We need a left bionic hand with five fingers, on its own forearm socket, for the rehabilitation lab that runs our grasping studies. Their volunteers lost the hand near the wrist, so the stump fills the socket: work from a forearm 48 mm across at the wrist end and 77 mm across 190 mm further up. The hand has to look like an adult's. Keep it under 240 mm from middle fingertip to wrist, the palm under 110 mm wide without the thumb and 60 mm thick, and everything under 1 kg.

It should hold a full half-litre bottle (0.5 kg) in the whole hand and 200 g between thumb and index, and press up to 35 N into the palm. Fingers must settle round uneven things. Closing, or swinging the thumb across, may take 2 s. A grip must stay put with the current off. People will bend fingers back, so a 25 N push on a fingertip must not break anything, and the lab must get the hand going again without tools. They also want to read how hard the index and little fingers grip. It's used indoors and dry, on their 9 V supply (5 A peaks) and a serial line. The two muscle electrodes, 27 x 18 mm, sit in the socket and go to the lab's own isolated amplifier, never through the hand.

We'll build 20 a year. Our maker is a small instrument shop working from bar, with one fitter. There is no money for production moulds or dies, and their gear hobber only feeds along the gear's axis. Aim for 8,000 euros each in parts and labour.

## Design

**1. What the grips ask of the joints**

- The fingertip pad lies 89 mm from the knuckle. A bottle hung on the pads asks 4.9 N x 0.089 m = 0.44 N m of the four fingers together.
- A 200 g pinch asks each pad for 1 N of friction.
- Pushing a pad back with 25 N puts 25 x 89 / 7.5 = 297 N into a tendon on a 7.5 mm knuckle pulley. I estimate that a 0.5 mm rope breaks near 190 N. Something must give first.

**2. Five motors, all in the palm**

The stump fills the socket, so the drives can't go there. Index, middle and thumb get a flexion drive each, ring and little finger share one, and a fifth motor swings the thumb. The four flexion drives stand 16.5 mm apart and take 65.7 mm of width. One more would widen the 99.6 mm palm to 116 mm, over the limit.

**3. One tendon closes both joints of a digit**

A bar linkage would tie the two joint angles together, and the finger could not wrap an uneven object. A tendon sets only the sum of the two.

- The links are 40 and 59 mm long, from 17.5 mm round bar with flats 14 mm apart.
- The pulleys have radii of 7.5 and 4.5 mm. Their ratio of 1.67 equals the pad's two levers when the outer joint is bent 35 degrees (40 cos 35 + 49, against 49), which would keep a pinch put if there were no springs. They shift the balance toward a straighter joint.
- Full closing takes 1.571 rad x 12 mm = 18.85 mm of tendon.
- Two torsion springs open each joint with 0.02 N m.

The tendon is stainless rope, nylon-coated to 0.6 mm, in lined sheaths. At friction 0.09 and 160 to 200 degrees of bend, the sheaths take 22 to 27% of the pull.

**4. The clutch shaft lies over the motor**

In line, motor and clutch would be about 79 mm long. Between the drives' rear face and the index finger's seat there are 64 mm, so the hand would grow by 15 mm and carry its load further from the stump. The thickness allows stacking. A pair of 30-tooth, module 0.5 gears links two parallel shafts 15 mm apart, and a bridge with two bearings carries their outer ends.

The bought 13 mm gearmotor gives 0.29 N m at 21 rpm. Through the gears and one guide pulley, a capstan of 5.5 mm radius pulls 0.29 x 0.92 x 0.95 / 0.0055 = 46 N, or 71 N at peak. That leaves these knuckle torques on a straight joint, after sheath and springs:

| Drive | Rated | Peak |
|---|---|---|
| Middle | 0.25 N m | 0.40 N m |
| Index | 0.24 N m | 0.39 N m |
| Thumb | 0.23 N m | 0.36 N m |
| Ring and little together | 0.21 N m | 0.35 N m |

**5. Rollers hold the grip with the current off**

A worm in each flexion drive would lock too, but at about 35% efficiency. At the same motor power and speed, the pull would fall from 46 to 18 N. Instead, two 5 mm rollers jam between a cam and a fixed ring when the tendon pulls back, and the motor's prongs push them free. The wedge is 9.7 degrees, which locks at any friction over 0.085. The oil must therefore be free of anti-wear additives. Cam, ring and input are hardened 420 steel.

**6. The capstan slips before the rope breaks**

A locked clutch passes the whole push to the rope. So the bronze capstan sits on a greased steel cone, pressed on by three disc springs and set to slip at 0.55 N m:

- That is 0.55 / 0.0055 = 100 N at the drum, and about 135 N in the middle finger once friction is added.
- The motor's peak at the capstan is 0.45 x 0.92 = 0.41 N m, so a hard grip does not slip it. The controller limits flexion current to 0.45 A to keep it so.

**7. Ring and little finger share by a sliding pulley**

Their drive pulls a bronze slider with a pulley. One cable runs round it to both fingers, so either closes on when the other is stopped. Each gets half the pull, which is the price of the missing motor.

**8. A worm swings the thumb**

Here the speed is low and a knock can come from either side, so a worm's two-way lock is worth its loss. A bought N20 motor gives 0.06 x 18 x 0.35 = 0.38 N m, and I rate it at 0.35. Carrying 200 g across the thumb's pad, 115 mm from the axis, needs 0.23 N m. The wheel has plain helical teeth, since the shop's hobber cannot cut a throat. It also sits on a slipping cone, to spare those teeth.

**9. Frame, force reading and wiring**

A 3 mm plate carries finger seats, drives and wrist. It and most other structural pieces are aluminium 7075, because of the 1 kg limit. Each sheath's thrust ends on the housing of the drive that pulls its tendon, so that force loop stays out of the frame. For index and little finger the sheath's stop bends a thin neck with strain gauges: at 100 N the index neck, 5 x 1.9 mm, sees 100 x 5.5 / 3.0 = 183 MPa.

One board under the back cover drives all five motors. The electrode leads run from the socket to a six-pin plug of their own, which can't enter the four-pin supply socket.

**Making**

- Frame, finger seats, links, housings and brackets: milled 7075, with pocket corners sized for small cutters. Links and fingertip cores start as turned bar.
- Pins, thumb shaft and the clutch's cam, ring and input: 420, turned, hardened and ground.
- Worm and slip cones: stainless 303, turned. Spur gears: hobbed, 420 on the motor and phosphor bronze on the clutch.
- Capstans, bushes, slider and worm wheel: phosphor bronze. Pulleys: nickel-plated brass.
- Covers: printed resin. Socket: printed PA12, painted. At 20 a year neither repays a production mould.
- Fingertip caps: silicone from simple hand moulds, bonded over a barb.
- Bought: gearmotors, bearings, rollers, disc springs, screws, crimps and electrodes.

**Assembly and service**

1. Press bearings, clutch rings and dowels into the housings. Fit cam, cone and capstan, then rollers and input. Set the slip on a test tendon and lock the nut.
2. Add motor, limit board, gears, bridge and sheath stop.
3. Build the digits: bushes and springs first, then pulley, fork, pin and clip.
4. Build the thumb's swing drive around the thumb.
5. Screw wrist plate, little finger, four drives, swing drive and the other fingers to the frame.
6. Thread and proof-load the tendons.
7. Fit controller and leads, time each capstan to its limit switches, then fit covers, wrist adapter and socket.

After a slip the digit closes short. The drive winds on from its open switch through two half turns, and the digit is pulled straight after each. This needs no tool.

**Check against the brief**

- Length 210 mm to the rear screw heads (limit 240), palm 99.6 mm wide (limit 110) and 51.7 mm thick (limit 60): met.
- Mass under 1 kg: to be tested. The budget is 790 g, of which 150 g is an estimate for socket, adapter and plugs.
- Bottle: met when it hangs across the fingers, 0.70 N m rated (about 0.64 with the springs fully wound) against 0.44. The outer joints have (0.70 + 0.08) x 4.5 / 7.5 - 0.14 = 0.33 N m against 4.9 x 0.049 = 0.24. If all four share it evenly, at 0.11 N m each, ring and little finger pass their rated 0.09 but not their peak of 0.16. Held upright it relies on friction: to be tested.
- 200 g pinch: to be tested. The thumb presses 0.23 / 0.089 = 2.6 N, which needs friction of 0.38 on the object.
- 35 N into the palm: missed at the fingertips, to be tested nearer the outer joints. A first link bends 90 degrees at most and can't push toward the palm, so the outer links must. With the springs fully wound, their joints' peak torques add up to (1.14 + 0.08) x 4.5 / 7.5 - 0.14 = 0.59 N m. That presses 12 N at the pads, 49 mm out, and 35 N only where contact averages within 17 mm of the outer joints. A thick object may get less. 35 N at the pads would take almost three times the torque, beyond these motors and the capstans' slip, so the lab must say where on the fingers it needs the force. The model that follows still has these drives, and its release waits for that answer.
- 2 s: met, 1.6 s for the fingers and 1.8 s for the thumb's swing, at rated load.
- Holding without current: to be tested. No tendon can pay out below its slip load, and the worm holds the thumb's swing. But a digit's two joints can still trade angle, as can ring and little finger, and a push can fold a digit further closed. How far a pinch shifts under the springs must be worked out before release.
- 25 N push: to be tested. A middle finger gives way at about 135 x 7.5 / 89 = 11 N, then rests on its stop. If friction drifts up by a fifth, the thumb's tendon nears its crimps' strength, so the slip is checked at each tendon change. That margin is too thin: the crimps must first be shown to hold this load, or the slip be set lower.
- Restart without tools: to be tested. The routine above needs none, but the slack tendon must stay in its grooves until it is wound in.
- Uneven objects: met by tendon and slider.
- Force reading: to be tested by calibration.
- 9 V supply: met, with motors drawing (4 x 0.45 + 0.73) x 6 / 9 = 1.7 A at most, against 5 A. The serial line shares the supply lead: to be tested.
- Stump and electrodes: sizes met, with a socket 48 to 77 mm across inside and a seat for each electrode. Nothing in the model yet keeps this cone from sliding off the arm, so a strap or sleeve must be added and agreed with the lab.
- Adult look: for the lab to judge.
- Cost: not costed. Parts prices and shop hours have still to be added up against the 8,000 euros. Printed covers, bought motors and rollers, and bar stock serve it.
- Weak spots: nothing is sealed, which indoor, dry use allows, and the supply lead bends tightly inside the cover. It needs a wider path or a thinner cable before the covers are printed.

design.py (build123d, millimetres) builds the pieces and their assembly, and ends with product, the parts list, where each made piece names the folder of its shop programs. Its other words: bodies: what moves as one, the first standing still; joins: how the copies of a body hold; joints: a tree, each at 0 in the pose drawn; stops: copies that meet at the end of a range; couples: gears, screws, belts and cables; springs: their two ends; cables: drawn only; order: each copy with the way it comes from, and how far; show: about six seconds of the product at work; stands: false if it is held, hung or bolted down; mounted: what a wall, door or bench holds; carries: the load of its use; yearly: how many are made in a year; spec: the ratings, loads, sizes and flows of such a product; drives: what moves each axis; tools: tool points with their payload. Part 1 of 3:

FILE: design.py
"""Left five-finger tendon hand on its forearm socket: five motors in the palm move eleven joints."""

import functools
import math
from collections import namedtuple

from build123d import *

# x points to the back of the hand, y to the elbow and z to the thumb's edge.

# A drilled hole: mouth, direction into the piece, diameter, depth; kind is drill, ream, flat, tap (blind) or tap through.
Drilled = namedtuple("Drilled", "at way d depth kind sink", defaults=("drill", 0))
PX, PY, PZ, NX, NY, NZ = (1, 0, 0), (0, 1, 0), (0, 0, 1), (-1, 0, 0), (0, -1, 0), (0, 0, -1)
SIDES = (1, -1)
PITCH = {1.6: 0.35, 2: 0.4, 2.5: 0.45, 3: 0.5, 4: 0.7, 5: 0.8}
SUNK_HEAD = {2: 4.5, 3: 6.7}  # ISO 10642
TAP_RUNOUT = 3  # pitches of core hole under a blind thread
PLAY, PRESS, LEAD_IN = 0.04, 0.03, 0.3
SEAT_PRESS, NEST_PRESS, SLIP = 0.004, 0.008, 0.01  # only one ring of a ball bearing is tight: k5 on the shaft or M7 in the housing
Bearing = namedtuple("Bearing", "bore shoulder outside width")
SMALL_BEARING, LARGE_BEARING = Bearing(3, 4.3, 7, 3), Bearing(4, 5.6, 9, 4)  # F683 and 684
WORM_BEARING, INPUT_BEARING = Bearing(6, 6.9, 10, 3), Bearing(8, 9.4, 14, 4)  # MR106 and MR148
BEARING_FLANGE_D, BEARING_FLANGE_T = 8.1, 0.8

DIGITS = ("index", "middle", "ring", "little", "thumb")
FINGERS = DIGITS[:4]
KNUCKLES = {"index": (5, 76, 11), "middle": (-1, 53.5, 1), "ring": (1.5, 33, -6), "little": (5.5, 13.3, -12)}  # y, z, fan angle
BENT = {"index": 0, "middle": 0, "ring": 54, "little": 54, "thumb": 0}  # at each of the two joints
FLEXION, OPPOSITION, OPPOSED = 90, 95, 79
THUMB_AXIS, THUMB_LEAN, THUMB_REACH = (2, 68, 87), 14, 26

# Digits: x runs to the tip, y to the back, z along the pins
LINK, TIP = 40, 59
BAR_D, FINGER_W = 17.5, 14
EYE_R, EYE_ROOM = 5.2, 5.5
TONGUE_W, FORK_W, SLOT_W = 5.4, 10.8, 2.5
LINK_SLOT_FLOOR, BASE_SLOT_FLOOR, SLOT_LEAN = 5.3, 8.3, 25  # the sawn slot's floor keeps a slack tendon on its pulley
ROOF_SLOT_W, ROOF_SLOT_L, TOP_SLOT_W = 5.7, 3.2, 4.2
PIN_D, PIN_HEAD_D, PIN_HEAD_H, PIN_SLOT_W, PIN_SLOT_H = 3, 4.5, 0.9, 1, 0.4
CLIP_GROOVE, CLIP_D, CLIP_T, PIN_TAIL = 1.9, 4.5, 0.5, 0.6  # DIN 6799
PIN_GRIP = FINGER_W + 0.15
BUSH_D, BUSH_L, BUSH_FLANGE_D, BUSH_FLANGE_H = 4.5, 1.4, 8.6, 2.6  # the flange carries the spring
BUSH_CUP_D, BUSH_CUP_FLOOR = 7, 0.8  # holds the joint's grease
TENDON_D, SHEATH_D, TENDON_HOLE, SHEATH_SEAT = 0.6, 1.3, 1, 1.4
NIPPLE_D, NIPPLE_L, NIPPLE_SEAT = 2, 2, 2.1
KNUCKLE_R, OUTER_R = 7.5, 4.5  # to the middle of the tendon, in the ratio of the pad's two levers so that a pinch stays put
PULLEY_W, GROOVE_R, PULLEY_RIM, KEEPER_GAP = 2.2, 0.5, 0.5, 0.3
KEEPER_R = OUTER_R + PULLEY_RIM + KEEPER_GAP  # a wall half a rope's width from the rim keeps a slack tendon in its groove
SPRING_WIRE, SPRING_R, SPRING_TURNS, SPRING_PITCH, SPRING_LEG, SPRING_PRELOAD = 0.5, 5.1, 4, 0.51, 5, 115
ROOF = SPRING_R + SPRING_WIRE / 2  # the springs' legs bear here
LEG_GROOVE_W, LINK_GROOVE_L, BASE_GROOVE_L = 2.1, 12, 7
LINK_FORK, CORE_FORK, FORK_SLANT = 10.5, 7, 18
POCKET_X, POCKET_W, POCKET_R = (13.5, 30.5), 8.1, 2.1
BELLY_X, TENON_W, TENON_TOP, TENON_END = (11, 33), 8, 4, 17
INSERT_SCREW_Y, CHANNEL_TOP = 2, -3.5
BELLY_SLOT_W, BELLY_SLOT_X = 3.1, 29
BELLY_FLOOR, BELLY_RIB_TOP, BELLY_HOLE_D, BELLY_HOLE_Y = -7.4, -3, 1.6, -6.5  # the tendon's way
COLLAR_D, COLLAR_X = 16.5, (9.1, 10.5)
ANCHOR_X, ANCHOR_FLOOR, ANCHOR_END, TENDON_TAIL = OUTER_R, 6.7, 7.6, 11
STEM_D, STEM_TIP_D, STEM_X, BARB_D, BARB_X = 8.5, 5, (32, 45), 9.7, (14, 15.4)
# Fingertip sections: x, palm side, nail side, half width
CAP_CREASE = (32.5, -5.7, 7.4, 7.8)
CAP_BASE = [(10.5, -8.2, 8.2, 8.2), (18, -7.2, 7.6, 7.7), (25, -6.5, 7.5, 7.7), CAP_CREASE]
CAP_TIP = [CAP_CREASE, (37, -7.4, 6.7, 8.2), (43, -8.9, 5.3, 8.4), (49, -9.6, 3.7, 7.9), (53, -9.3, 2.4, 7), (56, -8.2, 0.9, 5.4), (58, -6.6, -0.9, 3.3),
           (TIP, -4.7, -2.9, 1)]
FINGER_PAD = CAP_TIP[3][:2]
NAIL_AT, NAIL_SIZE, NAIL_LEAN = (49.5, 2), (14, 10), 16
BLOCK_X, BLOCK_TOP = (-12, -6), 20
FOOT_END, FOOT_T, FOOT_FILLET = -24, 3, 2.5  # the foot stands FOOT_T above the frame and is let into it
FOOT_SCREWS = [(-17, 4.5 * side) for side in SIDES]
SEAT_FLOOR, BLOCK_WAIST = 6, (-10, 1)
SHEATH_GROOVE_W, SHEATH_GROOVE_FLOOR = 3.1, -8.8

# Palm frame and wrist
FRAME_X = (-11, -8)
FRAME_END, FRAME_Z, FRAME_EAR_Y, FRAME_EAR_END = 101.5, (5.5, 73), (-9.4, -1.5), 16
FRAME_HOLES = [(35.5, 71.5, 2), (30, 37.5, 2), (34, 22, 2), (25, 56, 4.5)]  # y, z, diameter
FRAME_WINDOWS = [(73, 25, 25, 19), (73, 53.5, 25, 19)]  # y, z, length, width
GROOVE_DEPTH, GEAR_RELIEF, GEAR_RELIEF_W = 0.5, 0.9, 10
PALM_SCREWS, PALM_BOSS_D, PALM_BOSS_H = [(72, 11), (73.5, 39), (70, 68)], 6, 0.7
WRIST, WRIST_Y, WRIST_W, WRIST_TOP = (17, 47), (102.3, 106.8), 42, 29.2
SPIGOT_D, SPIGOT_END, WRIST_BORE, WRIST_PCD = 24, 110.5, 10, 17
WRIST_SCREWS = [*((104.3, 7 * (k - 2.5)) for k in range(6)), *((100.8, 7 * side) for side in SIDES)]  # y, z: two rows
REAR_SCREWS, REAR_SEAT = [(24.5, -18.3), (24.5, 18.3)], 108.3
WRIST_FOOT_Y, WRIST_FOOT_H = (98.8, WRIST_Y[1]), 3
ADAPTER_D, ADAPTER_Y, ADAPTER_SCREW_Y = 28, (109, 118), 113.5

# Flexion drive: origin on the clutch axis at the housing's rear face, x to the back, z toward the fingers
DRIVES = ("ring", "middle", "index", "thumb")
DRIVE_Y, DRIVE_Z, DRIVE_PITCH = 93, 14, 16.5
MODULE, GEAR_TEETH, BACKLASH, PRESSURE_ANGLE = 0.5, 30, 0.06, 20
CENTRES = MODULE * GEAR_TEETH
HOUSING_W, HOUSING_FOOT, HOUSING_TOP, MOTOR_WALL = 16.2, -23, 15.3, 4.5
DRIVE_X = FRAME_X[1] - GROOVE_DEPTH - HOUSING_FOOT
MOTOR_D, GEARHEAD_L, MOTOR_L, ENCODER_L, MOTOR_PILOT, MOTOR_PCD = 13, 26, 19, 4, 5, 10
SHAFT_D, SHAFT_FLAT, SHAFT_L, INPUT_D, INPUT_FLAT = 3, 1.2, 13, 4, 1.5
HUB_D, HUB_Z, GEAR_Z, HUB_PLAY = 5.6, (-5.6, -0.2), (-5.3, -2.3), 0.02
BRIDGE_Z, BRIDGE_W, BRIDGE_ARM_W, BRIDGE_FOOT_D, BRIDGE_HEAD_SUNK = (-8.7, -6.5), 9.4, 4, 4.6, 1.7
DOWELS, DOWEL_D, DOWEL_L = [(-CENTRES / 2, 6 * side) for side in SIDES], 2, 12
MAGNET_D, MAGNET_L, GEAR_MAGNET_R = 2, 3, 5
LIP, LIP_BORE = 0.8, 7.5
RING_D, RACE_D, RING_Z = 13.8, 12, (4.3, 12)
ROTOR_D, INPUT_FLANGE_Z, PRONG_END, PRONG_TIP, PRONG_HOLLOW_D, PRONG_HOLLOW_Y = 11.8, (4.6, 5.5), 10.5, 5, 7, 2.9
CAM_Z, CAM_FLANGE_END, CAM_RAMP, CAM_WALL, CAM_WALL_LEAN = (5.8, 10.8), 11.7, 0.95, 3.5, 20  # the wall is measured from the roller's axis
ROLLER_D, ROLLER_L = 5, 5
# An oiled wedge of 9.7 degrees: it locks at any friction over 0.085
PRONG_FACE = CAM_RAMP + 0.1  # play between each prong and the ramp that it drives
ROLLER_AT = (-math.sqrt(((RACE_D - ROLLER_D) / 2) ** 2 - (CAM_RAMP + ROLLER_D / 2) ** 2), CAM_RAMP + ROLLER_D / 2)
ROLLERS = [Rot(0, 0, half) * Pos(*ROLLER_AT, (INPUT_FLANGE_Z[1] + CAM_Z[1]) / 2) * Rot(0, 0, -CAM_WALL_LEAN) for half in (0, 180)]
CLUTCH_SPRING_D, CLUTCH_WIRE, CLUTCH_SPRING_FREE, SPRING_POCKET = 1.8, 0.2, 3.6, 2
CLUTCH_SPRING_L = CAM_WALL + SPRING_POCKET - ROLLER_D / 2
BEARINGS_END = RING_Z[1] + 2 * LARGE_BEARING.width
BARREL_END = BEARINGS_END + LIP
CAPSTAN_R, CAPSTAN_RIM_R, CAPSTAN_Z, CAPSTAN_W, CAPSTAN_HUB_D, CAPSTAN_END = 5.5, 6.3, 22.3, 2.4, 8.6, 26
# Disc springs hold the capstan on a greased cone, set to slip at 0.55 N m: a digit that is forced open gives way before its tendon does
SHIM_T, CAM_THREAD, CAM_END, CAPSTAN_NUT = 1, 4, 30, (7, 2)
CAPSTAN_CONE_D, CAPSTAN_CONE_Z, CAPSTAN_CONE_ANGLE = 7.3, (BEARINGS_END + SHIM_T, 25.5), 8
CAPSTAN_DISC_D, CAPSTAN_DISC_BORE, CAPSTAN_DISC_T, CAPSTAN_DISC_H, CAPSTAN_DISCS = 8, 4.2, 0.4, 0.48, 3  # DIN 2093 A 8, 0.6 high when free
CAM_FLAT_Z, ANCHOR_ANGLE = (BEARINGS_END + SHIM_T / 2, CAM_END), 300
ANCHOR = Rot(0, 0, ANCHOR_ANGLE) * Pos(CAPSTAN_R, 0, CAPSTAN_Z) * Rot(0, 0, 90)  # the tendon leaves its nipple along the groove
SHROUD_R, SHROUD_END, SHROUD_GATE_X = CAPSTAN_RIM_R + KEEPER_GAP, 23.6, 1.5
SPINE_Y, SPINE_Z, KEEPER_Y = (-7.4, 4.3), (18, 30), 6.9
GUIDE = (8.9, CAPSTAN_R, CAPSTAN_Z + OUTER_R)  # the pulley that turns the tendon toward the fingers
TENDON_X = GUIDE[0] + OUTER_R
BEAM_Y, BEAM_Z, BEAM_W, BEAM_SCREW_Y, BEAM_NECK_Y, BEAM_NECK = (-4.6, 8), (38, 41), 5, -2.5, (0, 3.2), 1.9
ARM_X, LEDGE_Y, LEDGE_H = (10.8, HOUSING_TOP), (-5.9, BEAM_Y[0] - 0.1), 1.5
ADJUSTER_THREAD, ADJUSTER_L, ADJUSTER_FLATS, ADJUSTER_HEAD_L, ADJUSTER_OUT, NUT_H = 2.5, 7, 4, 3, 2.4, 1.25
GAUGE = (3.4, 2, 0.1)
DRIVE_GROOVE_Y, GEAR_RELIEF_Y = (DRIVE_Y - MOTOR_WALL - 0.05, DRIVE_Y + 0.05), (DRIVE_Y - GEAR_Z[1] - 0.9, DRIVE_Y - GEAR_Z[0] + 0.9)
STROKE = math.radians(FLEXION) * (KNUCKLE_R + OUTER_R)

# Balance of ring and little finger: origin on the guide pulley, z along the tendon
BALANCE_SLOPE = 6
RAIL_X, RAIL_W, RAIL_Z, RAIL_SLOT = (-1.8, -0.2), 9.6, (6.2, 42.8), 3.1
RIB_TOP, RIB_Z = 1.6, (12, 35)
PILLAR_W, PILLAR_TOP, PILLAR_Z, PILLAR_NECK, PILLAR_NECK_TOP = 3.9, 6.5, 38.8, 2, 2.2
SLIDER_W, SLIDER_TOP, SLIDER_Z, LUG_Z, LUG_TOP, LUG_SEAT_Z, KEEL_Z = 9, 3.3, (-9.2, 3), -3.5, 6, -6.9, (-6.5, -2.4)
SLIDER_CLOSED, OVERTRAVEL = 15, 0.5
RAIL_SLOT_Z = (SLIDER_CLOSED + KEEL_Z[0] - OVERTRAVEL, SLIDER_CLOSED + STROKE + PIN_D / 2 + OVERTRAVEL)
BALANCE_GRIP = OUTER_R + PULLEY_W / 2 + 0.2 - RAIL_X[0]

# Return pulley of the thumb's tendon: origin on the pulley, -z along the tendon that leaves for the wrist
RETURN_Z, RETURN_ANGLE = sum(BEAM_Z) / 2, 15
RETURN = Pos(TENDON_X, CAPSTAN_R + OUTER_R, RETURN_Z) * Rot(RETURN_ANGLE, 0, 0)
RETURN_X, RETURN_ARM_Y, RETURN_EYE_D, RETURN_LUG_Z = (-6.2, -1.2), (1.5, 7.5), 13, (-12.5, -9.5)

# Opposition drive: origin on the axis amid the carrier, x to the back, z toward the fingers
CARRIER_FLAT, CARRIER_FLAT_END, THUMB_SHAFT_FLAT, THUMB_FLAT_L, FLAG_D, FLAG_Z = 8.4, -9, 1.6, 5, 13.8, (-19.8, -18.3)
CHEEK_Z, CHEEK_Y, CHEEK_R, BAR_X = (8.7, 14), (-8.7, 6.5), 7, (9.4, 14.5)
BRACKET_FOOT = FRAME_X[1] - THUMB_AXIS[0]
BRACKET_SCREWS = [(-5.5, 11.7 * side) for side in SIDES]
WORM_MODULE, WHEEL_TEETH, WHEEL_Z, WHEEL_PIN_Z, CROSS_PIN_D, THUMB_SHAFT_END = 0.7, 18, (20.5, 24.5), 17.4, 1.5, 21
# A disc spring holds the wheel on a greased cone, which slips at about 0.8 N m: 7 N across the thumb's pad
CONE_D, CONE_Z, CONE_ANGLE, STUD_D, STUD_END = 8, (20, 24), 12, 5, 28.5
DISC_SPRING_D, DISC_SPRING_BORE, DISC_SPRING_T, DISC_SPRING_H, SLIP_NUT = 10, 5.2, 0.5, 0.56, (8, 2.5)  # DIN 2093 A 10, 0.75 high when free
WORM_PITCH_D, WORM_GAP, WORM_COLLAR_D, WORM_Z, WORM_SCREW_Z, WORM_BORE_END = 8.4, 0.5, 6.6, (-2.7, 3.1), -4.2, -1
WORM_LEAD = math.pi * WORM_MODULE
WORM_HELIX = math.degrees(math.atan(WORM_MODULE / WORM_PITCH_D))  # 4.8 degrees: it locks itself
WHEEL_LEAD = math.pi * WORM_PITCH_D * WHEEL_TEETH
WORM_AT = ((WORM_MODULE * WHEEL_TEETH + WORM_PITCH_D) / 2, 0, sum(WHEEL_Z) / 2)
SHELF_X, SHELF_Y, EAR_X, EAR_Y, EAR_END = (4.4, 16.6), (CHEEK_Y[0], -5.7), (6, 15), (4.3, CHEEK_Y[1]), 27
PLATE_W, PLATE_Y, PLATE_T, PLATE_SCREWS, PLATE_RELIEF_D, PLATE_RELIEF = 11, (-10.7, 12.7), 3, [(0, 10.3), (0, -8.3)], 8, 0.4
SHELF_END = WORM_AT[2] - PLATE_Y[0]
N20_W, N20_H, N20_GEARS, N20_CAN, N20_BACK, N20_SHAFT, N20_FLAT, N20_BOSS, N20_APART = 12, 10, 9, 15, 32, 10, 1, 4, 9

# Boards
LIMIT_X, LIMIT_W, LIMIT_T, LIMIT_NOTCH = (-0.5, 14.5), 15.4, 0.8, 6.4
LIMIT_SCREWS, HALL_SWITCHES, LIMIT_PADS_X = [(10.5, 4.5 * side) for side in SIDES], [(3.1, 5.35 * side) for side in SIDES], 11
HALL_TRIP = 83  # degrees from the board's middle to a magnet of the thumb's flag at each end of travel, just past where it trips its switch
CONTROLLER_Y, CONTROLLER_Z, CONTROLLER_T, BOARD_R, SPACER_H = (53, 97), (17, 77), 1, 2, 1
POST_Z, POST_DRIVES = (MOTOR_WALL / 2, 21), ("middle", "thumb")
MOTOR_SOCKETS_Z = dict(zip((*DRIVES, "opposition"), (23.5, 34.5, 45.5, 56.5, 67.5)))
LIMIT_SOCKETS_Z = dict(zip((*DRIVES, "opposition"), (23, 38, 47, 56, 71)))
GAUGE_SOCKETS_Y, SUPPLY_SOCKET_Y = {"little": 69.5, "index": 77}, 80.5

# Covers. Outline corners: y, z, radius
WALL, PALM_FACE, SEAM, PALM_EDGE_R, LIP_H, LIP_T = 1.6, -12.3, 17, 4, 1.2, 0.7
OUTLINE = [(14.5, 87.5, 4), (7.5, 58, 40), (8, 40, 40), (16, 1, 5), (104, 1, 7), (108.5, 24, 20), (108.5, 72, 12), (92, 100.6, 7), (82, 100.6, 20),
           (28, 85.8, 12)]
BACK_LEVELS = [
    (24, [(16.5, 86.8, 4), (9.5, 58, 40), (10, 40, 40), (17, 1.2, 5), (104, 1.2, 7), (108.5, 24, 20), (108.5, 72, 12), (92, 97.6, 9), (81, 97.5, 20),
          (30, 85.2, 12)]),
    (29.8, [(25, 84.6, 5), (18, 58, 40), (17.5, 40, 40), (21.5, 2, 6), (103.7, 1.7, 7), (108.5, 24, 20), (108.5, 71, 12), (92, 93.8, 9),
            (80, 93.6, 20), (36, 83.4, 12)]),
    (33.8, [(39, 80.5, 7), (32, 58, 40), (31, 40, 40), (33, 3.6, 10), (102.5, 3, 8), (107, 24, 20), (107, 69, 12), (92, 89, 9), (80, 88.8, 20),
            (50, 81.6, 12)]),
    (37.4, [(53, 78, 7), (47, 58, 40), (46, 40, 40), (48, 5.6, 12), (100, 5, 9), (104, 24, 20), (104, 67, 12), (92, 84.4, 9), (80, 84.2, 20),
            (63, 79.6, 12)]),
    (39.2, [(63, 76, 5), (60, 58, 40), (59.5, 40, 40), (61, 8, 10), (96, 7.6, 9), (99.5, 24, 20), (99.5, 66, 12), (91, 80, 9), (81, 79.8, 20),
            (71, 77.2, 12)]),
]
PALM_WINDOW_FRONT, PALM_WINDOW_REAR = -13.5, [(58, 9, 6), (58, 58, 12), (42, 77.5, 6)]  # its front edge follows the four knuckle blocks
BULGE_ROUNDS = [(-20, 12), (40, 12), (52, 3)]  # along the thumb's edge, radius of the blend to the palm
CREASE_AT, CREASE_R, CREASE_W, CREASE_DEPTH, CREASE_END = (7, 55), 38.5, 1.2, 0.4, 79  # where the thumb's bulge meets the back
THUMB_WINDOW_Z, THUMB_WINDOW_FLOOR = (-10, 13), -9.2
NOTCH_W, NOTCH_TOP, NOTCH_END = 7, 27, -14
POST_L, POST_AF, COVER_BOSS_D, COVER_BOSS_T, COVER_HEAD_D, DISH_ANGLE = 30, 3.5, 5.8, 1.2, 4.3, 33
POST_FOOT, LONG_POST_AT, LONG_POST_L = ("index", FOOT_SCREWS[0]), (29, 8.5), 35  # one post on a block's foot, one on the frame
LABEL_AT, LABEL_SIZE, LABEL_R, LABEL_T = (74, 43), (22, 62), 1.5, 0.2
LEAD_D, GROMMET_HOLE, GROMMET_D, GROMMET_FLANGE = 3, 5, 8, 1.5
SHEATH_SLANT = 35
GROMMET_ALONG, THUMB_SHEATH_ALONG = 0.5, 0.72  # shares of the cover's slanted rear wall

# Forearm socket
SOCKET_FACE, SOCKET_ANGLE, SOCKET_WALL, NOSE_D, NOSE_L = (29.5, 131), 23, 2.5, 35, 9
SOCKET_ROWS = [(0, 26.5), (40, 28), (85, 31.5), (135, 37), (190, 41)]  # along the forearm, radius
PLUGS = [(185, 215), (170, 235)]  # where the two plugs lie
PLUG_D, PLUG_L = 15, 34
ELECTRODE, ELECTRODE_FACE, ELECTRODE_R, ELECTRODE_AT, ELECTRODE_LEAN = (27, 18, 7), (23, 14, 2.8), 4, (38.2, 0, 160), 4

# Holes
PIN_HOLE = Drilled((0, 0, FINGER_W / 2), NZ, PIN_D, FINGER_W, "ream")
BUSH_HOLE = Drilled((0, 0, TONGUE_W / 2), NZ, BUSH_D, TONGUE_W, "ream")
BASE_HOLES = [BUSH_HOLE, Drilled((-KNUCKLE_R, SEAT_FLOOR + 3, 0), NY, SHEATH_SEAT, 3, "flat"),
              Drilled((-KNUCKLE_R, SEAT_FLOOR, 0), NY, TENDON_HOLE, 4.6)]
BLOCK_HOLES = BASE_HOLES + [Drilled((x, -BAR_D / 2, z), PY, 2.2, BAR_D / 2 + FRAME_X[1] + FOOT_T) for x, z in FOOT_SCREWS]
CARRIER_HOLES = BASE_HOLES + [Drilled((-THUMB_REACH, CARRIER_FLAT, 0), NY, LARGE_BEARING.bore, 2 * CARRIER_FLAT, "ream"),
                              Drilled((-THUMB_REACH, 0, -FINGER_W / 2), PZ, 3, 5.8, "tap through")]
LINK_HOLES = [PIN_HOLE, BUSH_HOLE._replace(at=(LINK, 0, TONGUE_W / 2)), Drilled((LINK_FORK, INSERT_SCREW_Y, 0), PX, 2.2, POCKET_X[0] - LINK_FORK)]
INSERT_HOLES = [Drilled((POCKET_X[0], INSERT_SCREW_Y, 0), PX, 2, TENON_END - POCKET_X[0] + 0.6, "tap through"),
                Drilled((BELLY_X[0], BELLY_HOLE_Y, 0), PX, BELLY_HOLE_D, TENON_END - BELLY_X[0] + 0.6)]
CORE_HOLES = [PIN_HOLE, Drilled((CORE_FORK, 0, 0), PX, 5.5, 28), Drilled((ANCHOR_X, ANCHOR_FLOOR, 0), NY, TENDON_HOLE, ANCHOR_FLOOR - ROOF)]
MOTOR_SCREWS = [(-CENTRES + side * MOTOR_PCD / 2, 0) for side in SIDES]
MOTOR_HEAD_SUNK = 1.8
HOUSING_SCREWS_Y = (5.5, -5.5)
HOUSING_HOLES = [Drilled((-CENTRES, 0, 0), PZ, MOTOR_PILOT, MOTOR_WALL, "ream"),
                 *(Drilled((x, y, 0), PZ, 3.3, MOTOR_HEAD_SUNK, "flat") for x, y in MOTOR_SCREWS),
                 *(Drilled((x, y, MOTOR_HEAD_SUNK), PZ, 1.8, MOTOR_WALL - MOTOR_HEAD_SUNK) for x, y in MOTOR_SCREWS),
                 *(Drilled((x, y, 0), PZ, 1.6, MOTOR_WALL, "tap through") for x, y in LIMIT_SCREWS),
                 *(Drilled((x, y, 0), PZ, DOWEL_D, MOTOR_WALL, "ream") for x, y in DOWELS),
                 *(Drilled((HOUSING_FOOT, y, MOTOR_WALL / 2), PX, 2, 4, "tap") for y in HOUSING_SCREWS_Y),
                 *(Drilled((HOUSING_TOP, 0, z), NX, 2, 4.7, "tap") for z in POST_Z),
                 Drilled((GUIDE[0], SPINE_Y[1], GUIDE[2]), NY, PIN_D, SPINE_Y[1] - SPINE_Y[0], "ream"),
                 Drilled((TENDON_X, BEAM_SCREW_Y, BEAM_Z[0]), NZ, 2, 5.7, "tap")]
BRIDGE_T = BRIDGE_Z[1] - BRIDGE_Z[0]
BRIDGE_HOLES = [*(Drilled((x, 0, BRIDGE_Z[0]), PZ, SMALL_BEARING.outside, BRIDGE_T, "ream") for x in (-CENTRES, 0)),
                *(Drilled((x, y, BRIDGE_Z[0]), PZ, DOWEL_D, BRIDGE_T, "ream") for x, y in DOWELS),
                *(Drilled((x, y, BRIDGE_Z[0]), PZ, 3.3, BRIDGE_HEAD_SUNK, "flat") for x, y in LIMIT_SCREWS),
                *(Drilled((x, y, BRIDGE_Z[0]), PZ, 1.8, -BRIDGE_Z[0] - LIMIT_T) for x, y in LIMIT_SCREWS)]
CLUTCH_GEAR_HOLES = [Drilled((-GEAR_MAGNET_R, 0, GEAR_Z[0]), PZ, MAGNET_D + 0.05, GEAR_Z[1] - GEAR_Z[0])]
CAM_HOLES = [Drilled(tuple((place * Pos(CAM_WALL, 0, 0)).position), tuple(Plane(place).x_dir), CLUTCH_SPRING_D + 0.1, SPRING_POCKET)
             for place in ROLLERS]
CAPSTAN_HOLES = [Drilled(tuple((ANCHOR * Pos(0, 0, -CAPSTAN_W / 2)).position), PZ, NIPPLE_SEAT, CAPSTAN_W + 0.3, "flat")]
BEAM_HOLES = [Drilled((TENDON_X, BEAM_SCREW_Y, BEAM_Z[1]), NZ, 2.2, BEAM_Z[1] - BEAM_Z[0]),
              Drilled((TENDON_X, CAPSTAN_R, BEAM_Z[1]), NZ, ADJUSTER_THREAD, BEAM_Z[1] - BEAM_Z[0], "tap through")]
BALANCE = Pos(*GUIDE) * Rot(0, -BALANCE_SLOPE, 0)
BALANCE_TAB = Plane(BALANCE.inverse() * Pos(TENDON_X, BEAM_SCREW_Y, BEAM_Z[1]))
BALANCE_HOLES = [Drilled(tuple(BALANCE_TAB.origin), tuple(-BALANCE_TAB.z_dir), 2.2, BEAM_Z[1] - BEAM_Z[0]),
                 Drilled((OUTER_R, OUTER_R, RAIL_Z[1]), NZ, SHEATH_SEAT, 2.5, "flat"),
                 Drilled((OUTER_R, OUTER_R, RAIL_Z[1] - 2.5), NZ, TENDON_HOLE, RAIL_Z[1] - 2.5 - PILLAR_Z),
                 Drilled((OUTER_R, -OUTER_R, RAIL_Z[1]), NZ, ADJUSTER_THREAD, RAIL_Z[1] - PILLAR_Z, "tap through")]
RETURN_STOP = Plane(RETURN * Pos(0, OUTER_R, RETURN_LUG_Z[0]) * Rot(180, 0, 0))
RETURN_HOLES = [Drilled((TENDON_X + RETURN_X[1], CAPSTAN_R + OUTER_R, RETURN_Z), NX, PIN_D, RETURN_X[1] - RETURN_X[0], "ream"), BEAM_HOLES[0],
                Drilled(tuple(RETURN_STOP.origin), tuple(-RETURN_STOP.z_dir), ADJUSTER_THREAD, RETURN_LUG_Z[1] - RETURN_LUG_Z[0], "tap through")]
SLIDER_HOLES = [Drilled((SLIDER_TOP, 0, 0), NX, PIN_D, SLIDER_TOP - RAIL_X[1], "ream"),
                Drilled((LUG_TOP, 0, LUG_SEAT_Z), NX, NIPPLE_SEAT, LUG_TOP - OUTER_R + NIPPLE_L / 2, "flat")]
N20_SCREWS = [(0, side * N20_APART / 2) for side in SIDES]
PLATE_HEAD_SUNK = 1.7
PLATE_HOLES = [Drilled((0, 0, 0), NZ, PLATE_RELIEF_D, PLATE_RELIEF, "flat"), Drilled((0, 0, -PLATE_RELIEF), NZ, N20_BOSS, PLATE_T - PLATE_RELIEF, "ream"),
               *(Drilled((x, y, 0), NZ, 3.3, PLATE_HEAD_SUNK, "flat") for x, y in N20_SCREWS),
               *(Drilled((x, y, -PLATE_HEAD_SUNK), NZ, 1.8, PLATE_T - PLATE_HEAD_SUNK) for x, y in N20_SCREWS),
               *(Drilled((x, y, 0), NZ, 2.4, PLATE_T) for x, y in PLATE_SCREWS)]
BRACKET_HOLES = [*(Drilled((BRACKET_FOOT, y, z), PX, 2, 3.7, "tap") for y, z in BRACKET_SCREWS),
                 *(Drilled((x, y, -CHEEK_Z[1]), PZ, 1.6, 3.6, "tap") for x, y in LIMIT_SCREWS),
                 Drilled((WORM_AT[0], SHELF_Y[0], WORM_AT[2]), PY, SMALL_BEARING.outside, EAR_Y[1] - SHELF_Y[0], "ream"),
                 *(Drilled((WORM_AT[0], SHELF_Y[0], WORM_AT[2] - y), PY, 2, 3.7, "tap") for _, y in PLATE_SCREWS)]
WORM_SEAT = Drilled((WORM_AT[0], SHELF_Y[0], WORM_AT[2]), PY, WORM_BEARING.outside, WORM_BEARING.width, "flat", WORM_BEARING.outside + 2 * LEAD_IN)
CONE_HOLES = [Drilled((0, CONE_D / 2, WHEEL_PIN_Z), NY, CROSS_PIN_D, CONE_D)]
FLAG_MAGNETS = [tuple(Vector(GEAR_MAGNET_R, 0, FLAG_Z[0]).rotate(Axis.Z, angle)) for angle in (HALL_TRIP, -HALL_TRIP - OPPOSITION)]
THUMB_SHAFT_HOLES = [*CONE_HOLES, *(Drilled(spot, PZ, MAGNET_D + 0.05, FLAG_Z[1] - FLAG_Z[0]) for spot in FLAG_MAGNETS)]
WORM_HOLES = [Drilled((0, WORM_COLLAR_D / 2, WORM_SCREW_Z), NY, 2, 2.3, "tap through")]
WRIST_BOLTS = [(WRIST_PCD / 2 * math.cos(math.radians(a)), WRIST_PCD / 2 * math.sin(math.radians(a))) for a in range(45, 360, 90)]
WRIST_HOLES = [Drilled((0, SPIGOT_END, 0), NY, WRIST_BORE, SPIGOT_END - WRIST_Y[0], "drill", WRIST_BORE + 1),
               *(Drilled((x, SPIGOT_END, z), NY, 3, SPIGOT_END - WRIST_Y[0], "tap through") for x, z in WRIST_BOLTS),
               *(Drilled((x - WRIST[0], WRIST_Y[1], z), NY, 2, WRIST_Y[1] - WRIST_Y[0], "tap through") for x, z in REAR_SCREWS),
               *(Drilled((FRAME_X[1] - GROOVE_DEPTH - WRIST[0], y, z), PX, 2, 4.5, "tap") for y, z in WRIST_SCREWS)]
ADAPTER_L = ADAPTER_Y[1] - ADAPTER_Y[0]
ADAPTER_HOLES = [*(Drilled((x, y, ADAPTER_L), NZ, 3.4, ADAPTER_Y[1] - SPIGOT_END) for x, y in WRIST_BOLTS),
                 *(Drilled((-x * ADAPTER_D / 2, -y * ADAPTER_D / 2, ADAPTER_SCREW_Y - ADAPTER_Y[0]), (x, y, z), 3, 5.9, "tap")
                   for x, y, z in (PX, PY, NX, NY))]


# Turned outlines: (radius, z), z rising
def chamfered(r, z0, z1, first=LEAD_IN, last=LEAD_IN):
    return [(r - first, z0), (r, z0 + abs(first))][not first:] + [(r, z1 - abs(last)), (r - last, z1)][:1 + bool(last)]


JOURNAL = (PIN_D - PLAY) / 2
SMALL_END, LARGE_END = (SMALL_BEARING.bore - SLIP) / 2, (LARGE_BEARING.bore - SLIP) / 2
INPUT_SEAT, WORM_END = (INPUT_BEARING.bore + SEAT_PRESS) / 2, (WORM_BEARING.bore - SLIP) / 2
LARGE_NEST = (LARGE_BEARING.outside - NEST_PRESS) / 2
SMALL_SHOULDER, LARGE_SHOULDER, INPUT_SHOULDER = 2.05, 2.7, 4.6
INPUT_BEARING_Z, BRIDGE_BEARING_Z = RING_Z[0] - INPUT_BEARING.width, BRIDGE_Z[1] + BEARING_FLANGE_T


def pin_outline(grip):
    groove = -grip - CLIP_T - 0.05
    return [*chamfered(JOURNAL, groove - PIN_TAIL, groove, last=0), (CLIP_GROOVE / 2, groove), (CLIP_GROOVE / 2, -grip), (JOURNAL, -grip),
            (JOURNAL, 0), *chamfered(PIN_HEAD_D / 2, 0, PIN_HEAD_H, 0, 0)]


def tip_radius(teeth, module):
    return module * (teeth + 2) / 2


def on_cone(z):
    return CONE_D / 2 - (z - CONE_Z[0]) * math.tan(math.radians(CONE_ANGLE)), z


def on_capstan_cone(z):
    return CAPSTAN_CONE_D / 2 - (z - CAPSTAN_CONE_Z[0]) * math.tan(math.radians(CAPSTAN_CONE_ANGLE)), z


BUSH_OUTLINE = chamfered((BUSH_D + PRESS) / 2, -BUSH_L, 0, 0.2, 0) + chamfered(BUSH_FLANGE_D / 2, 0, BUSH_FLANGE_H, first=0)
BUSH_INSIDE = chamfered(PIN_D / 2, -BUSH_L, BUSH_CUP_FLOOR, 0, 0) + chamfered(BUSH_CUP_D / 2, BUSH_CUP_FLOOR, BUSH_FLANGE_H, 0, 0)
RING_OUTLINE = chamfered((RING_D + PRESS) / 2, *RING_Z, first=0)
RING_INSIDE = chamfered(RACE_D / 2, *RING_Z, -LEAD_IN, 0)
INPUT_OUTLINE = [*chamfered(SMALL_END, BRIDGE_Z[0], HUB_Z[0], last=0), *chamfered((INPUT_D - SLIP) / 2, HUB_Z[0], INPUT_BEARING_Z, 0.2, 0),
                 *chamfered(INPUT_SEAT, INPUT_BEARING_Z, RING_Z[0], last=0), *chamfered(INPUT_SHOULDER, RING_Z[0], INPUT_FLANGE_Z[0], 0, 0),
                 *chamfered(ROTOR_D / 2, INPUT_FLANGE_Z[0], PRONG_END, 0, 0)]
CAM_OUTLINE = [*chamfered(ROTOR_D / 2, CAM_Z[0], CAM_FLANGE_END, 0, 0), *chamfered(LARGE_SHOULDER, CAM_FLANGE_END, RING_Z[1], 0, 0),
               *chamfered(LARGE_END, RING_Z[1], CAM_END, 0, 0.55)]
CAPSTAN_OUTLINE = [*chamfered(CAPSTAN_RIM_R, CAPSTAN_Z - CAPSTAN_W / 2, CAPSTAN_Z + CAPSTAN_W / 2, 0, 0),
                   *chamfered(CAPSTAN_HUB_D / 2, CAPSTAN_Z + CAPSTAN_W / 2, CAPSTAN_END, 0, 0)]
CAPSTAN_INSIDE = [on_capstan_cone(z) for z in (CAPSTAN_Z - CAPSTAN_W / 2, CAPSTAN_END)]
CAPSTAN_CONE_OUTLINE = [on_capstan_cone(z) for z in CAPSTAN_CONE_Z]
ADJUSTER_OUTLINE = chamfered(ADJUSTER_THREAD / 2, -ADJUSTER_L, -1, last=0) + [(0.95, -1), (0.95, 0)]
ADJUSTER_SEAT_Z = 0.5
ADJUSTER_SEAT = Drilled((0, 0, ADJUSTER_HEAD_L), NZ, SHEATH_SEAT, ADJUSTER_HEAD_L - ADJUSTER_SEAT_Z, "flat")
CORE_OUTLINE = [(BAR_D / 2, -EYE_R), (BAR_D / 2, COLLAR_X[0]), (COLLAR_D / 2, COLLAR_X[0]), (COLLAR_D / 2, COLLAR_X[1]), (STEM_D / 2, COLLAR_X[1]),
                (STEM_D / 2, BARB_X[0]),
                (BARB_D / 2, BARB_X[0]), (STEM_D / 2, BARB_X[1]), (STEM_D / 2, STEM_X[0]), (STEM_TIP_D / 2, STEM_X[1] - 1),
                (STEM_TIP_D / 2 - 1, STEM_X[1])]
THUMB_SHAFT_OUTLINE = chamfered(FLAG_D / 2, *FLAG_Z, 0, 0) + [(LARGE_SHOULDER, FLAG_Z[1]), (LARGE_SHOULDER, -CHEEK_Z[1])] + chamfered(LARGE_END,
    -CHEEK_Z[1], THUMB_SHAFT_END, first=0)
CONE_OUTLINE = [*chamfered(LARGE_SHOULDER, CHEEK_Z[1] + 0.1, CHEEK_Z[1] + 1, 0, 0), (CONE_D / 2, CHEEK_Z[1] + 1), *map(on_cone, CONE_Z),
                *chamfered(1.9, CONE_Z[1], CONE_Z[1] + 1.2, 0, 0), *chamfered(STUD_D / 2, CONE_Z[1] + 1.2, STUD_END, first=0)]
WORM_TIP, WORM_ROOT = WORM_PITCH_D / 2 + WORM_MODULE, WORM_PITCH_D / 2 - 1.25 * WORM_MODULE
WORM_SHOULDER_Z = EAR_Y[0] - BEARING_FLANGE_T - 0.1
WORM_OUTLINE = [*chamfered(WORM_END, *SHELF_Y, last=0), *chamfered(WORM_COLLAR_D / 2, SHELF_Y[1], WORM_Z[0], 0, 0), *chamfered(WORM_TIP, *WORM_Z, 0, 0),
                *chamfered(SMALL_SHOULDER, WORM_Z[1], WORM_SHOULDER_Z, 0, 0), *chamfered(SMALL_END, WORM_SHOULDER_Z, EAR_Y[1], first=0)]
HOUSING_INSIDE = [*chamfered(INPUT_BEARING.outside / 2, 0, RING_Z[0], -LEAD_IN, 0), *chamfered(RING_D / 2, *RING_Z, 0, 0),
                  *chamfered(LARGE_NEST, RING_Z[1], BEARINGS_END, 0, 0), *chamfered(LIP_BORE / 2, BEARINGS_END, BARREL_END, 0, 0),
                  *chamfered(SHROUD_R, BARREL_END, SHROUD_END, 0, 0)]
ADAPTER_OUTLINE = chamfered(ADAPTER_D / 2, 0, ADAPTER_L)
ADAPTER_INSIDE = chamfered(SPIGOT_D / 2, 0, SPIGOT_END - ADAPTER_Y[0], -LEAD_IN, 0) + [(WRIST_BORE / 2, SPIGOT_END - ADAPTER_Y[0]),
    (WRIST_BORE / 2, ADAPTER_L)]


# Features
UPRIGHT = (Align.CENTER, Align.CENTER, Align.MIN)
CUT, KEEP = Mode.SUBTRACT, Mode.INTERSECT
ALL = (-300, 300)


def about(width, middle=0):
    return middle - width / 2, middle + width / 2


def block(x, y, z, mode=Mode.ADD):
    with Locations((sum(x) / 2, sum(y) / 2, sum(z) / 2)):
        Box(abs(x[1] - x[0]), abs(y[1] - y[0]), abs(z[1] - z[0]), mode=mode)


def rod(d, start, way, length, mode=Mode.ADD):
    with Locations(Plane(start, z_dir=way)):
        Cylinder(d / 2, length, align=UPRIGHT, mode=mode)


def rounded(x, y, z, axis, radius):
    """A block whose four edges along the axis are rounded: a milled pocket or a tenon."""
    with BuildPart() as shape:
        block(x, y, z)
        fillet(shape.edges().filter_by(axis), radius)
    return shape.part


def drill(holes):
    for hole in holes:
        rod(hole.d, hole.at, hole.way, hole.depth, CUT)
        if hole.kind == "tap":
            rod(hole.d - PITCH[hole.d], hole.at, hole.way, hole.depth + TAP_RUNOUT * PITCH[hole.d], CUT)
        if hole.sink:
            with Locations(Plane(hole.at, z_dir=hole.way)):
                Cone(hole.sink / 2, hole.d / 2 - 0.1, (hole.sink - hole.d) / 2 + 0.1, align=UPRIGHT, mode=CUT)


def turned(outside, inside=0, axis=Axis.Z):
    """A solid of revolution; inside is a bore's diameter or an outline."""
    inside = inside if isinstance(inside, list) else [(inside / 2, outside[0][1]), (inside / 2, outside[-1][1])]
    with BuildPart() as shape:
        with BuildSketch(Plane.XZ if axis == Axis.Z else Plane.YX):
            with BuildLine():
                Polyline(*outside, *inside[::-1], close=True)
            make_face()
        revolve(axis=axis)
    return shape.part


def tendon_groove(radius, z=0):
    with BuildSketch(Plane.XZ) as groove:
        with Locations((radius - TENDON_D / 2, z)):
            SlotOverall(4, 2 * GROOVE_R, align=(Align.MIN, Align.CENTER))
    revolve(groove.sketch, axis=Axis.Z, mode=CUT)


def blind_bore(d, mouth, end):
    """A reamed bore along z, and the drilled hole beyond it."""
    rod(d, (0, 0, mouth), PZ, end - mouth, CUT)
    rod(d - 0.2, (0, 0, end), PZ, 0.7, CUT)


def flatted_bore(bore, flat, z):
    """A broached bore along z, with a flat toward +y."""
    with BuildSketch(Plane.XY.offset(z[0])) as section:
        Circle((bore + HUB_PLAY) / 2)
        with Locations((0, flat + HUB_PLAY / 2)):
            Rectangle(bore, bore, align=(Align.CENTER, Align.MIN), mode=CUT)
    extrude(section.sketch, amount=z[1] - z[0], mode=CUT)


def gear_outline(teeth, module):
    """Involute teeth, the first on the x axis."""
    pitch = module * teeth / 2
    base, root, tip = pitch * math.cos(math.radians(PRESSURE_ANGLE)), pitch - 1.25 * module, tip_radius(teeth, module)

    def point(r, side, tooth):
        rolled = [math.tan(a) - a for a in (math.acos(base / pitch), math.acos(min(base / r, 1)))]
        angle = math.tau * tooth / teeth + side * ((math.pi * module / 2 - BACKLASH) / (2 * pitch) + rolled[0] - rolled[1])
        return r * math.cos(angle), r * math.sin(angle)

    with BuildSketch() as outline:
        with BuildLine():
            for k in range(teeth):
                for side in SIDES:
                    ThreePointArc(point(base, side, k), point(pitch, side, k), point(tip, side, k))
                Line(point(tip, -1, k), point(tip, 1, k))
                Polyline(point(base, 1, k), point(root, 1, k), point(root, -1, k + 1), point(base, -1, k + 1))
        make_face()
    return outline.sketch


def tongue_waste(x, groove_l, slot_floor):
    """What is cut from a bar to leave a slotted tongue round the pin at x, with the opening stop and the grooves of the springs' legs."""
    with BuildPart() as waste:
        block((x, x + BAR_D), about(2 * BAR_D), about(2 * BAR_D))
        add(rounded((x - EYE_ROOM, x + BAR_D), (-BAR_D, -EYE_R), about(2 * BAR_D), Axis.Z, 1.5))
        rod(2 * EYE_R, (x, 0, -BAR_D), PZ, 2 * BAR_D, CUT)
        for side in SIDES:
            cheek = (side * TONGUE_W / 2, side * BAR_D)
            rod(2 * EYE_ROOM, (x, 0, cheek[0]), (0, 0, side), BAR_D - TONGUE_W / 2)
            block((x - EYE_ROOM, x), (-BAR_D, 0), cheek)
            with BuildSketch(Plane.XY.offset(cheek[0])):
                with Locations((x - groove_l / 2, ROOF - LEG_GROOVE_W / 2)):
                    SlotOverall(groove_l, LEG_GROOVE_W)
            extrude(amount=cheek[1] - cheek[0])
        with Locations(Pos(x, 0, 0) * Rot(0, 0, -SLOT_LEAN)):
            block((-slot_floor, BAR_D), about(2 * BAR_D), about(SLOT_W))
    return waste.part


def fork_waste(floor, belly_end):
    """What is cut from a bar to leave two cheeks round the pin at the origin, under a roof whose edge is the opening stop."""
    with BuildPart() as waste:
        block((-BAR_D, 0), about(2 * BAR_D), about(2 * BAR_D))
        block((0, belly_end), (-BAR_D, -EYE_R), about(2 * BAR_D))
        rod(2 * EYE_R, (0, 0, -BAR_D), PZ, 2 * BAR_D, CUT)
        add(rounded((-BAR_D, floor), (-BAR_D, ROOF), about(FORK_W), Axis.Y, POCKET_R))
        block((-BAR_D, 0), (0, BAR_D), about(FORK_W))
        add(rounded((-BAR_D, ROOF_SLOT_L), (0, BAR_D), about(ROOF_SLOT_W), Axis.Y, 1.05))
    return waste.part


# Digits
def make_knuckle_block():
    with BuildPart() as part:
        rod(BAR_D, (BLOCK_X[0], 0, 0), PX, EYE_R + 1 - BLOCK_X[0])
        block(ALL, ALL, about(FINGER_W), KEEP)
        block(BLOCK_X, (0, BLOCK_TOP), about(FINGER_W))
        block((FOOT_END, BLOCK_X[0]), (-BAR_D / 2, 0), about(FINGER_W))
        add(rounded((2 * FOOT_END, BLOCK_X[0]), (FRAME_X[1] + FOOT_T, BLOCK_TOP), ALL, Axis.Z, FOOT_FILLET), mode=CUT)
        add(tongue_waste(0, BASE_GROOVE_L, BASE_SLOT_FLOOR), mode=CUT)
        add(rounded((2 * FOOT_END, BLOCK_WAIST[0]), (BLOCK_WAIST[1], BLOCK_TOP - 2), ALL, Axis.Z, 3.1), mode=CUT)
        add(rounded((SHEATH_GROOVE_FLOOR, 0), (BAR_D / 2, 2 * BLOCK_TOP), about(SHEATH_GROOVE_W), Axis.X, 1.52), mode=CUT)
        drill(BLOCK_HOLES)
    return part.part


def make_thumb_carrier():
    with BuildPart() as part:
        rod(BAR_D, (-THUMB_REACH - FINGER_W, 0, 0), PX, THUMB_REACH + 2 * FINGER_W)
        with BuildSketch(Plane.XZ):
            SlotCenterToCenter(2 * THUMB_REACH, FINGER_W)
        extrude(amount=BAR_D, both=True, mode=KEEP)
        for side in SIDES:
            block((ALL[0], CARRIER_FLAT_END), (side * CARRIER_FLAT, side * BAR_D), ALL, CUT)
        add(tongue_waste(0, BASE_GROOVE_L, BASE_SLOT_FLOOR), mode=CUT)
        drill(CARRIER_HOLES)
    return part.part


def make_finger_link():
    with BuildPart() as part:
        rod(BAR_D, (-EYE_R - 1, 0, 0), PX, LINK + 2 * EYE_R + 2)
        block(ALL, ALL, about(FINGER_W), KEEP)
        add(fork_waste(LINK_FORK, LINK), mode=CUT)
        add(tongue_waste(LINK, LINK_GROOVE_L, LINK_SLOT_FLOOR), mode=CUT)
        add(rounded((-BAR_D, LINK_FORK), (0, BAR_D), about(TOP_SLOT_W), Axis.Y, TOP_SLOT_W / 2 - 0.05), mode=CUT)
        add(rounded(POCKET_X, (-BAR_D, ROOF), about(POCKET_W), Axis.Y, POCKET_R), mode=CUT)
        block((0, LINK), (-BAR_D, CHANNEL_TOP), about(SLOT_W), CUT)  # tendon channel
        drill(LINK_HOLES)
    return part.part

def make_link_insert():
    """The round belly of a link; the tendon runs straight through it from pulley to pulley."""
    with BuildPart() as part:
        rod(BAR_D, (BELLY_X[0], 0, 0), PX, BELLY_X[1] - BELLY_X[0])
        block(ALL, (-BAR_D, -EYE_R), about(FINGER_W - 1), KEEP)
        add(rounded((POCKET_X[0], POCKET_X[1] - 0.2), (-EYE_R, TENON_TOP), about(TENON_W), Axis.Y, POCKET_R + 0.2))
        block((TENON_END, BELLY_X[1]), (BELLY_RIB_TOP, BAR_D), ALL, CUT)
        add(rounded((TENON_END, LINK), (BELLY_FLOOR, BAR_D), about(BELLY_SLOT_W), Axis.Y, 1.52), mode=CUT)
        add(rounded((BELLY_SLOT_X, LINK), about(2 * BAR_D), about(BELLY_SLOT_W), Axis.Y, 1.52), mode=CUT)
        drill(INSERT_HOLES)
    return part.part


def make_fingertip_core():
    with BuildPart() as part:
        add(turned([(BAR_D / 2, -EYE_R - 1), *CORE_OUTLINE[1:]], axis=Axis.X))
        for side in SIDES:
            block((-BAR_D, COLLAR_X[0]), ALL, (side * FINGER_W / 2, side * BAR_D), CUT)
        add(fork_waste(CORE_FORK, COLLAR_X[0]), mode=CUT)
        add(rounded((-BAR_D, ANCHOR_END), (ANCHOR_FLOOR, BAR_D), about(TOP_SLOT_W), Axis.Y, TOP_SLOT_W / 2 - 0.05), mode=CUT)  # seat of the tendon's nipple
        drill(CORE_HOLES)
    return part.part


def cap_skin():
    with BuildPart() as skin:
        for rows in (CAP_BASE, CAP_TIP):
            for x, palm, nail, half in rows:
                with BuildSketch(Plane((x, (palm + nail) / 2, 0), x_dir=PZ, z_dir=PX)):
                    Ellipse(half + 0.01, (nail - palm) / 2)
            loft()
        with BuildSketch(Plane(Pos(*NAIL_AT) * Rot(0, 0, -NAIL_LEAN) * Rot(-90, 0, 0))) as nail:
            RectangleRounded(*NAIL_SIZE, 4)
        extrude(nail.sketch, amount=BAR_D, mode=CUT)
    return skin.part


def cap_room():
    """The stem, with a gap for silicone adhesive."""
    return turned([(r + PLAY, x) for r, x in [(STEM_D / 2, COLLAR_X[1] - 1), *CORE_OUTLINE[5:]]], axis=Axis.X)


def make_fingertip_cap():
    with BuildPart() as part:
        add(cap_skin())
        add(cap_room(), mode=CUT)
    return part.part


def headed_pin(grip):
    with BuildPart() as part:
        add(turned(pin_outline(grip)))
        block(ALL, about(PIN_SLOT_W), (PIN_HEAD_H - PIN_SLOT_H, PIN_HEAD_H), CUT)
    return part.part


def make_joint_pin():
    return headed_pin(PIN_GRIP)


def make_balance_pin():
    return headed_pin(BALANCE_GRIP)


def make_joint_bush():
    return turned(BUSH_OUTLINE, BUSH_INSIDE)


def sheave(radius):
    with BuildPart() as part:
        Cylinder(radius + PULLEY_RIM, PULLEY_W)
        tendon_groove(radius)
        Hole(PIN_D / 2)
    return part.part


def make_knuckle_pulley():
    return sheave(KNUCKLE_R)


def make_tendon_pulley():
    return sheave(OUTER_R)


def make_return_spring():
    """Torsion spring, right-handed about z; both legs lie on the back of the joint."""
    height = SPRING_TURNS * SPRING_PITCH
    with BuildPart() as part:
        with BuildLine() as path:
            coil = Helix(SPRING_PITCH, height, SPRING_R, center=(0, 0, -height / 2), mode=Mode.PRIVATE).rotate(Axis.Z, 90)
            first = Line(coil @ 0 - (coil % 0) * SPRING_LEG, coil @ 0)
            for k in range(2 * SPRING_TURNS):
                add(coil.edge().trim(k / 2 / SPRING_TURNS, (k + 1) / 2 / SPRING_TURNS))
            Line(coil @ 1, coil @ 1 + (coil % 1) * SPRING_LEG)
        with BuildSketch(Plane(first @ 0, z_dir=first % 0)):
            Circle(SPRING_WIRE / 2)
        sweep(path=path.wire())
    return part.part


# Flexion drive
def make_drive_housing():
    with BuildPart() as part:
        block((HOUSING_FOOT, HOUSING_TOP), about(HOUSING_W), (0, MOTOR_WALL))
        rod(HOUSING_W, (0, 0, MOTOR_WALL), PZ, SHROUD_END - MOTOR_WALL)
        block((0, HOUSING_W / 2), about(HOUSING_W), (MOTOR_WALL, SHROUD_END))
        block((SHROUD_R + 0.1, HOUSING_TOP), SPINE_Y, SPINE_Z)
        block((HOUSING_W / 2, HOUSING_TOP), (SPINE_Y[1], KEEPER_Y), (SPINE_Z[0], GUIDE[2]))
        rod(2 * KEEPER_R, (GUIDE[0], SPINE_Y[1], GUIDE[2]), PY, HOUSING_W, CUT)  # keeper of the guide pulley
        add(rounded((SHROUD_GATE_X, GUIDE[0] + 1.5), (SPINE_Y[1], HOUSING_W), about(2 * KEEPER_R, GUIDE[2]), Axis.Y, 1.55), mode=CUT)
        block(ARM_X, (LEDGE_Y[0], BEAM_NECK_Y[0]), (SPINE_Z[1], BEAM_Z[0]))  # holds the adjuster out ahead of the controller, where a spanner reaches it
        block(ARM_X, LEDGE_Y, (BEAM_Z[0], BEAM_Z[0] + LEDGE_H))
        add(turned(HOUSING_INSIDE), mode=CUT)
        drill(HOUSING_HOLES)
    return part.part


def make_gear_bridge():
    """Carries the outer ends of the motor's shaft and the clutch input, so that each gear runs between bearings."""
    with BuildPart() as part:
        with BuildSketch(Plane.XY.offset(BRIDGE_Z[0])):
            with Locations((-CENTRES, 0)):
                Circle(BRIDGE_W / 2)
                Rectangle(CENTRES + LIMIT_SCREWS[0][0], BRIDGE_W, align=(Align.MIN, Align.CENTER))
            for (x, y), width in ((DOWELS[0], BRIDGE_ARM_W), (LIMIT_SCREWS[0], BRIDGE_FOOT_D)):
                with Locations((x, 0)):
                    SlotCenterToCenter(2 * y, width, rotation=90)
        extrude(amount=BRIDGE_T)
        for x, y in LIMIT_SCREWS:
            rod(BRIDGE_FOOT_D, (x, y, BRIDGE_Z[1]), PZ, -BRIDGE_Z[1] - LIMIT_T)
        drill(BRIDGE_HOLES)
    return part.part


def spur_gear(bore, flat, holes=()):
    """A broached bore with a flat carries the torque."""
    with BuildPart() as part:
        with BuildSketch(Plane.XY.offset(GEAR_Z[0])):
            add(gear_outline(GEAR_TEETH, MODULE))
        extrude(amount=GEAR_Z[1] - GEAR_Z[0])
        rod(HUB_D, (0, 0, HUB_Z[0]), PZ, HUB_Z[1] - HUB_Z[0])
        flatted_bore(bore, flat, HUB_Z)
        drill(holes)
    return part.part


def make_motor_gear():
    return spur_gear(SHAFT_D, SHAFT_FLAT)


def make_clutch_gear():
    return spur_gear(INPUT_D, INPUT_FLAT, CLUTCH_GEAR_HOLES)


def make_clutch_ring():
    return turned(RING_OUTLINE, RING_INSIDE)


def make_clutch_input():
    """Its two prongs drive the cam to close the digit. To open it, their hollow faces push the rollers out of the wedges and off the ring."""
    with BuildPart() as part:
        add(turned([*INPUT_OUTLINE[:-1], (ROTOR_D / 2, INPUT_FLANGE_Z[1])]))
        with BuildSketch(Plane.XY.offset(INPUT_FLANGE_Z[1])):
            with PolarLocations(PRONG_FACE, 2, start_angle=90):
                Rectangle(PRONG_TIP - PRONG_FACE, ROTOR_D, align=(Align.MIN, Align.MIN))
            Circle(ROTOR_D / 2, mode=KEEP)
            with PolarLocations(PRONG_HOLLOW_Y, 2, start_angle=90):
                Circle(PRONG_HOLLOW_D / 2, mode=CUT)
        extrude(amount=PRONG_END - INPUT_FLANGE_Z[1])
        block(ALL, (INPUT_FLAT, INPUT_D), (ALL[0], HUB_Z[1]), CUT)
    return part.part


def make_clutch_cam():
    """The tendon's pull wedges a roller between each of its two ramps and the ring."""
    with BuildSketch() as room:
        with Locations(Pos(*ROLLER_AT) * Rot(0, 0, -CAM_WALL_LEAN) * Pos(CAM_WALL, 0)):
            Rectangle(ROTOR_D, ROTOR_D, align=(Align.MAX, Align.CENTER))
        with Locations((0, CAM_RAMP)):
            Rectangle(2 * ROTOR_D, ROTOR_D, align=(Align.CENTER, Align.MIN), mode=KEEP)
    with BuildPart() as part:
        add(turned(CAM_OUTLINE))
        with BuildSketch():
            with PolarLocations(0, 2):
                add(room.sketch)
        extrude(amount=CAM_Z[1], mode=CUT)
        block(ALL, (INPUT_FLAT, INPUT_D), CAM_FLAT_Z, CUT)  # drives the capstan's cone
        drill(CAM_HOLES)
        for pocket in CAM_HOLES[1:]:  # the drill's point
            with Locations(Plane(pocket.at, z_dir=pocket.way).offset(pocket.depth)):
                Cone(pocket.d / 2, 0, 0.3 * pocket.d, align=UPRIGHT, mode=CUT)
    return part.part


def make_clutch_spring():
    return turned(chamfered(CLUTCH_SPRING_D / 2, 0, CLUTCH_SPRING_L, 0, 0), CLUTCH_SPRING_D - 2 * CLUTCH_WIRE)


def make_capstan_cone():
    with BuildPart() as part:
        add(turned(CAPSTAN_CONE_OUTLINE))
        flatted_bore(INPUT_D, INPUT_FLAT, CAPSTAN_CONE_Z)
    return part.part


def make_capstan():
    with BuildPart() as part:
        add(turned(CAPSTAN_OUTLINE, CAPSTAN_INSIDE))
        tendon_groove(CAPSTAN_R, CAPSTAN_Z)
        drill(CAPSTAN_HOLES)
    return part.part


def make_force_beam():
    """The sheath's thrust bends its neck; gauges on both faces read the tendon force."""
    with BuildPart() as part:
        block(about(BEAM_W, TENDON_X), BEAM_Y, BEAM_Z)
        for face, floor in zip(BEAM_Z, about(BEAM_NECK, sum(BEAM_Z) / 2)):
            block(ALL, BEAM_NECK_Y, (face, floor), CUT)
        drill(BEAM_HOLES)
    return part.part


def make_sheath_adjuster():
    with BuildPart() as part:
        add(turned(ADJUSTER_OUTLINE))
        with BuildSketch():
            RegularPolygon(ADJUSTER_FLATS / 2, 6, major_radius=False, rotation=30)
        extrude(amount=ADJUSTER_HEAD_L)
        Hole(TENDON_HOLE / 2)
        drill([ADJUSTER_SEAT])
    return part.part
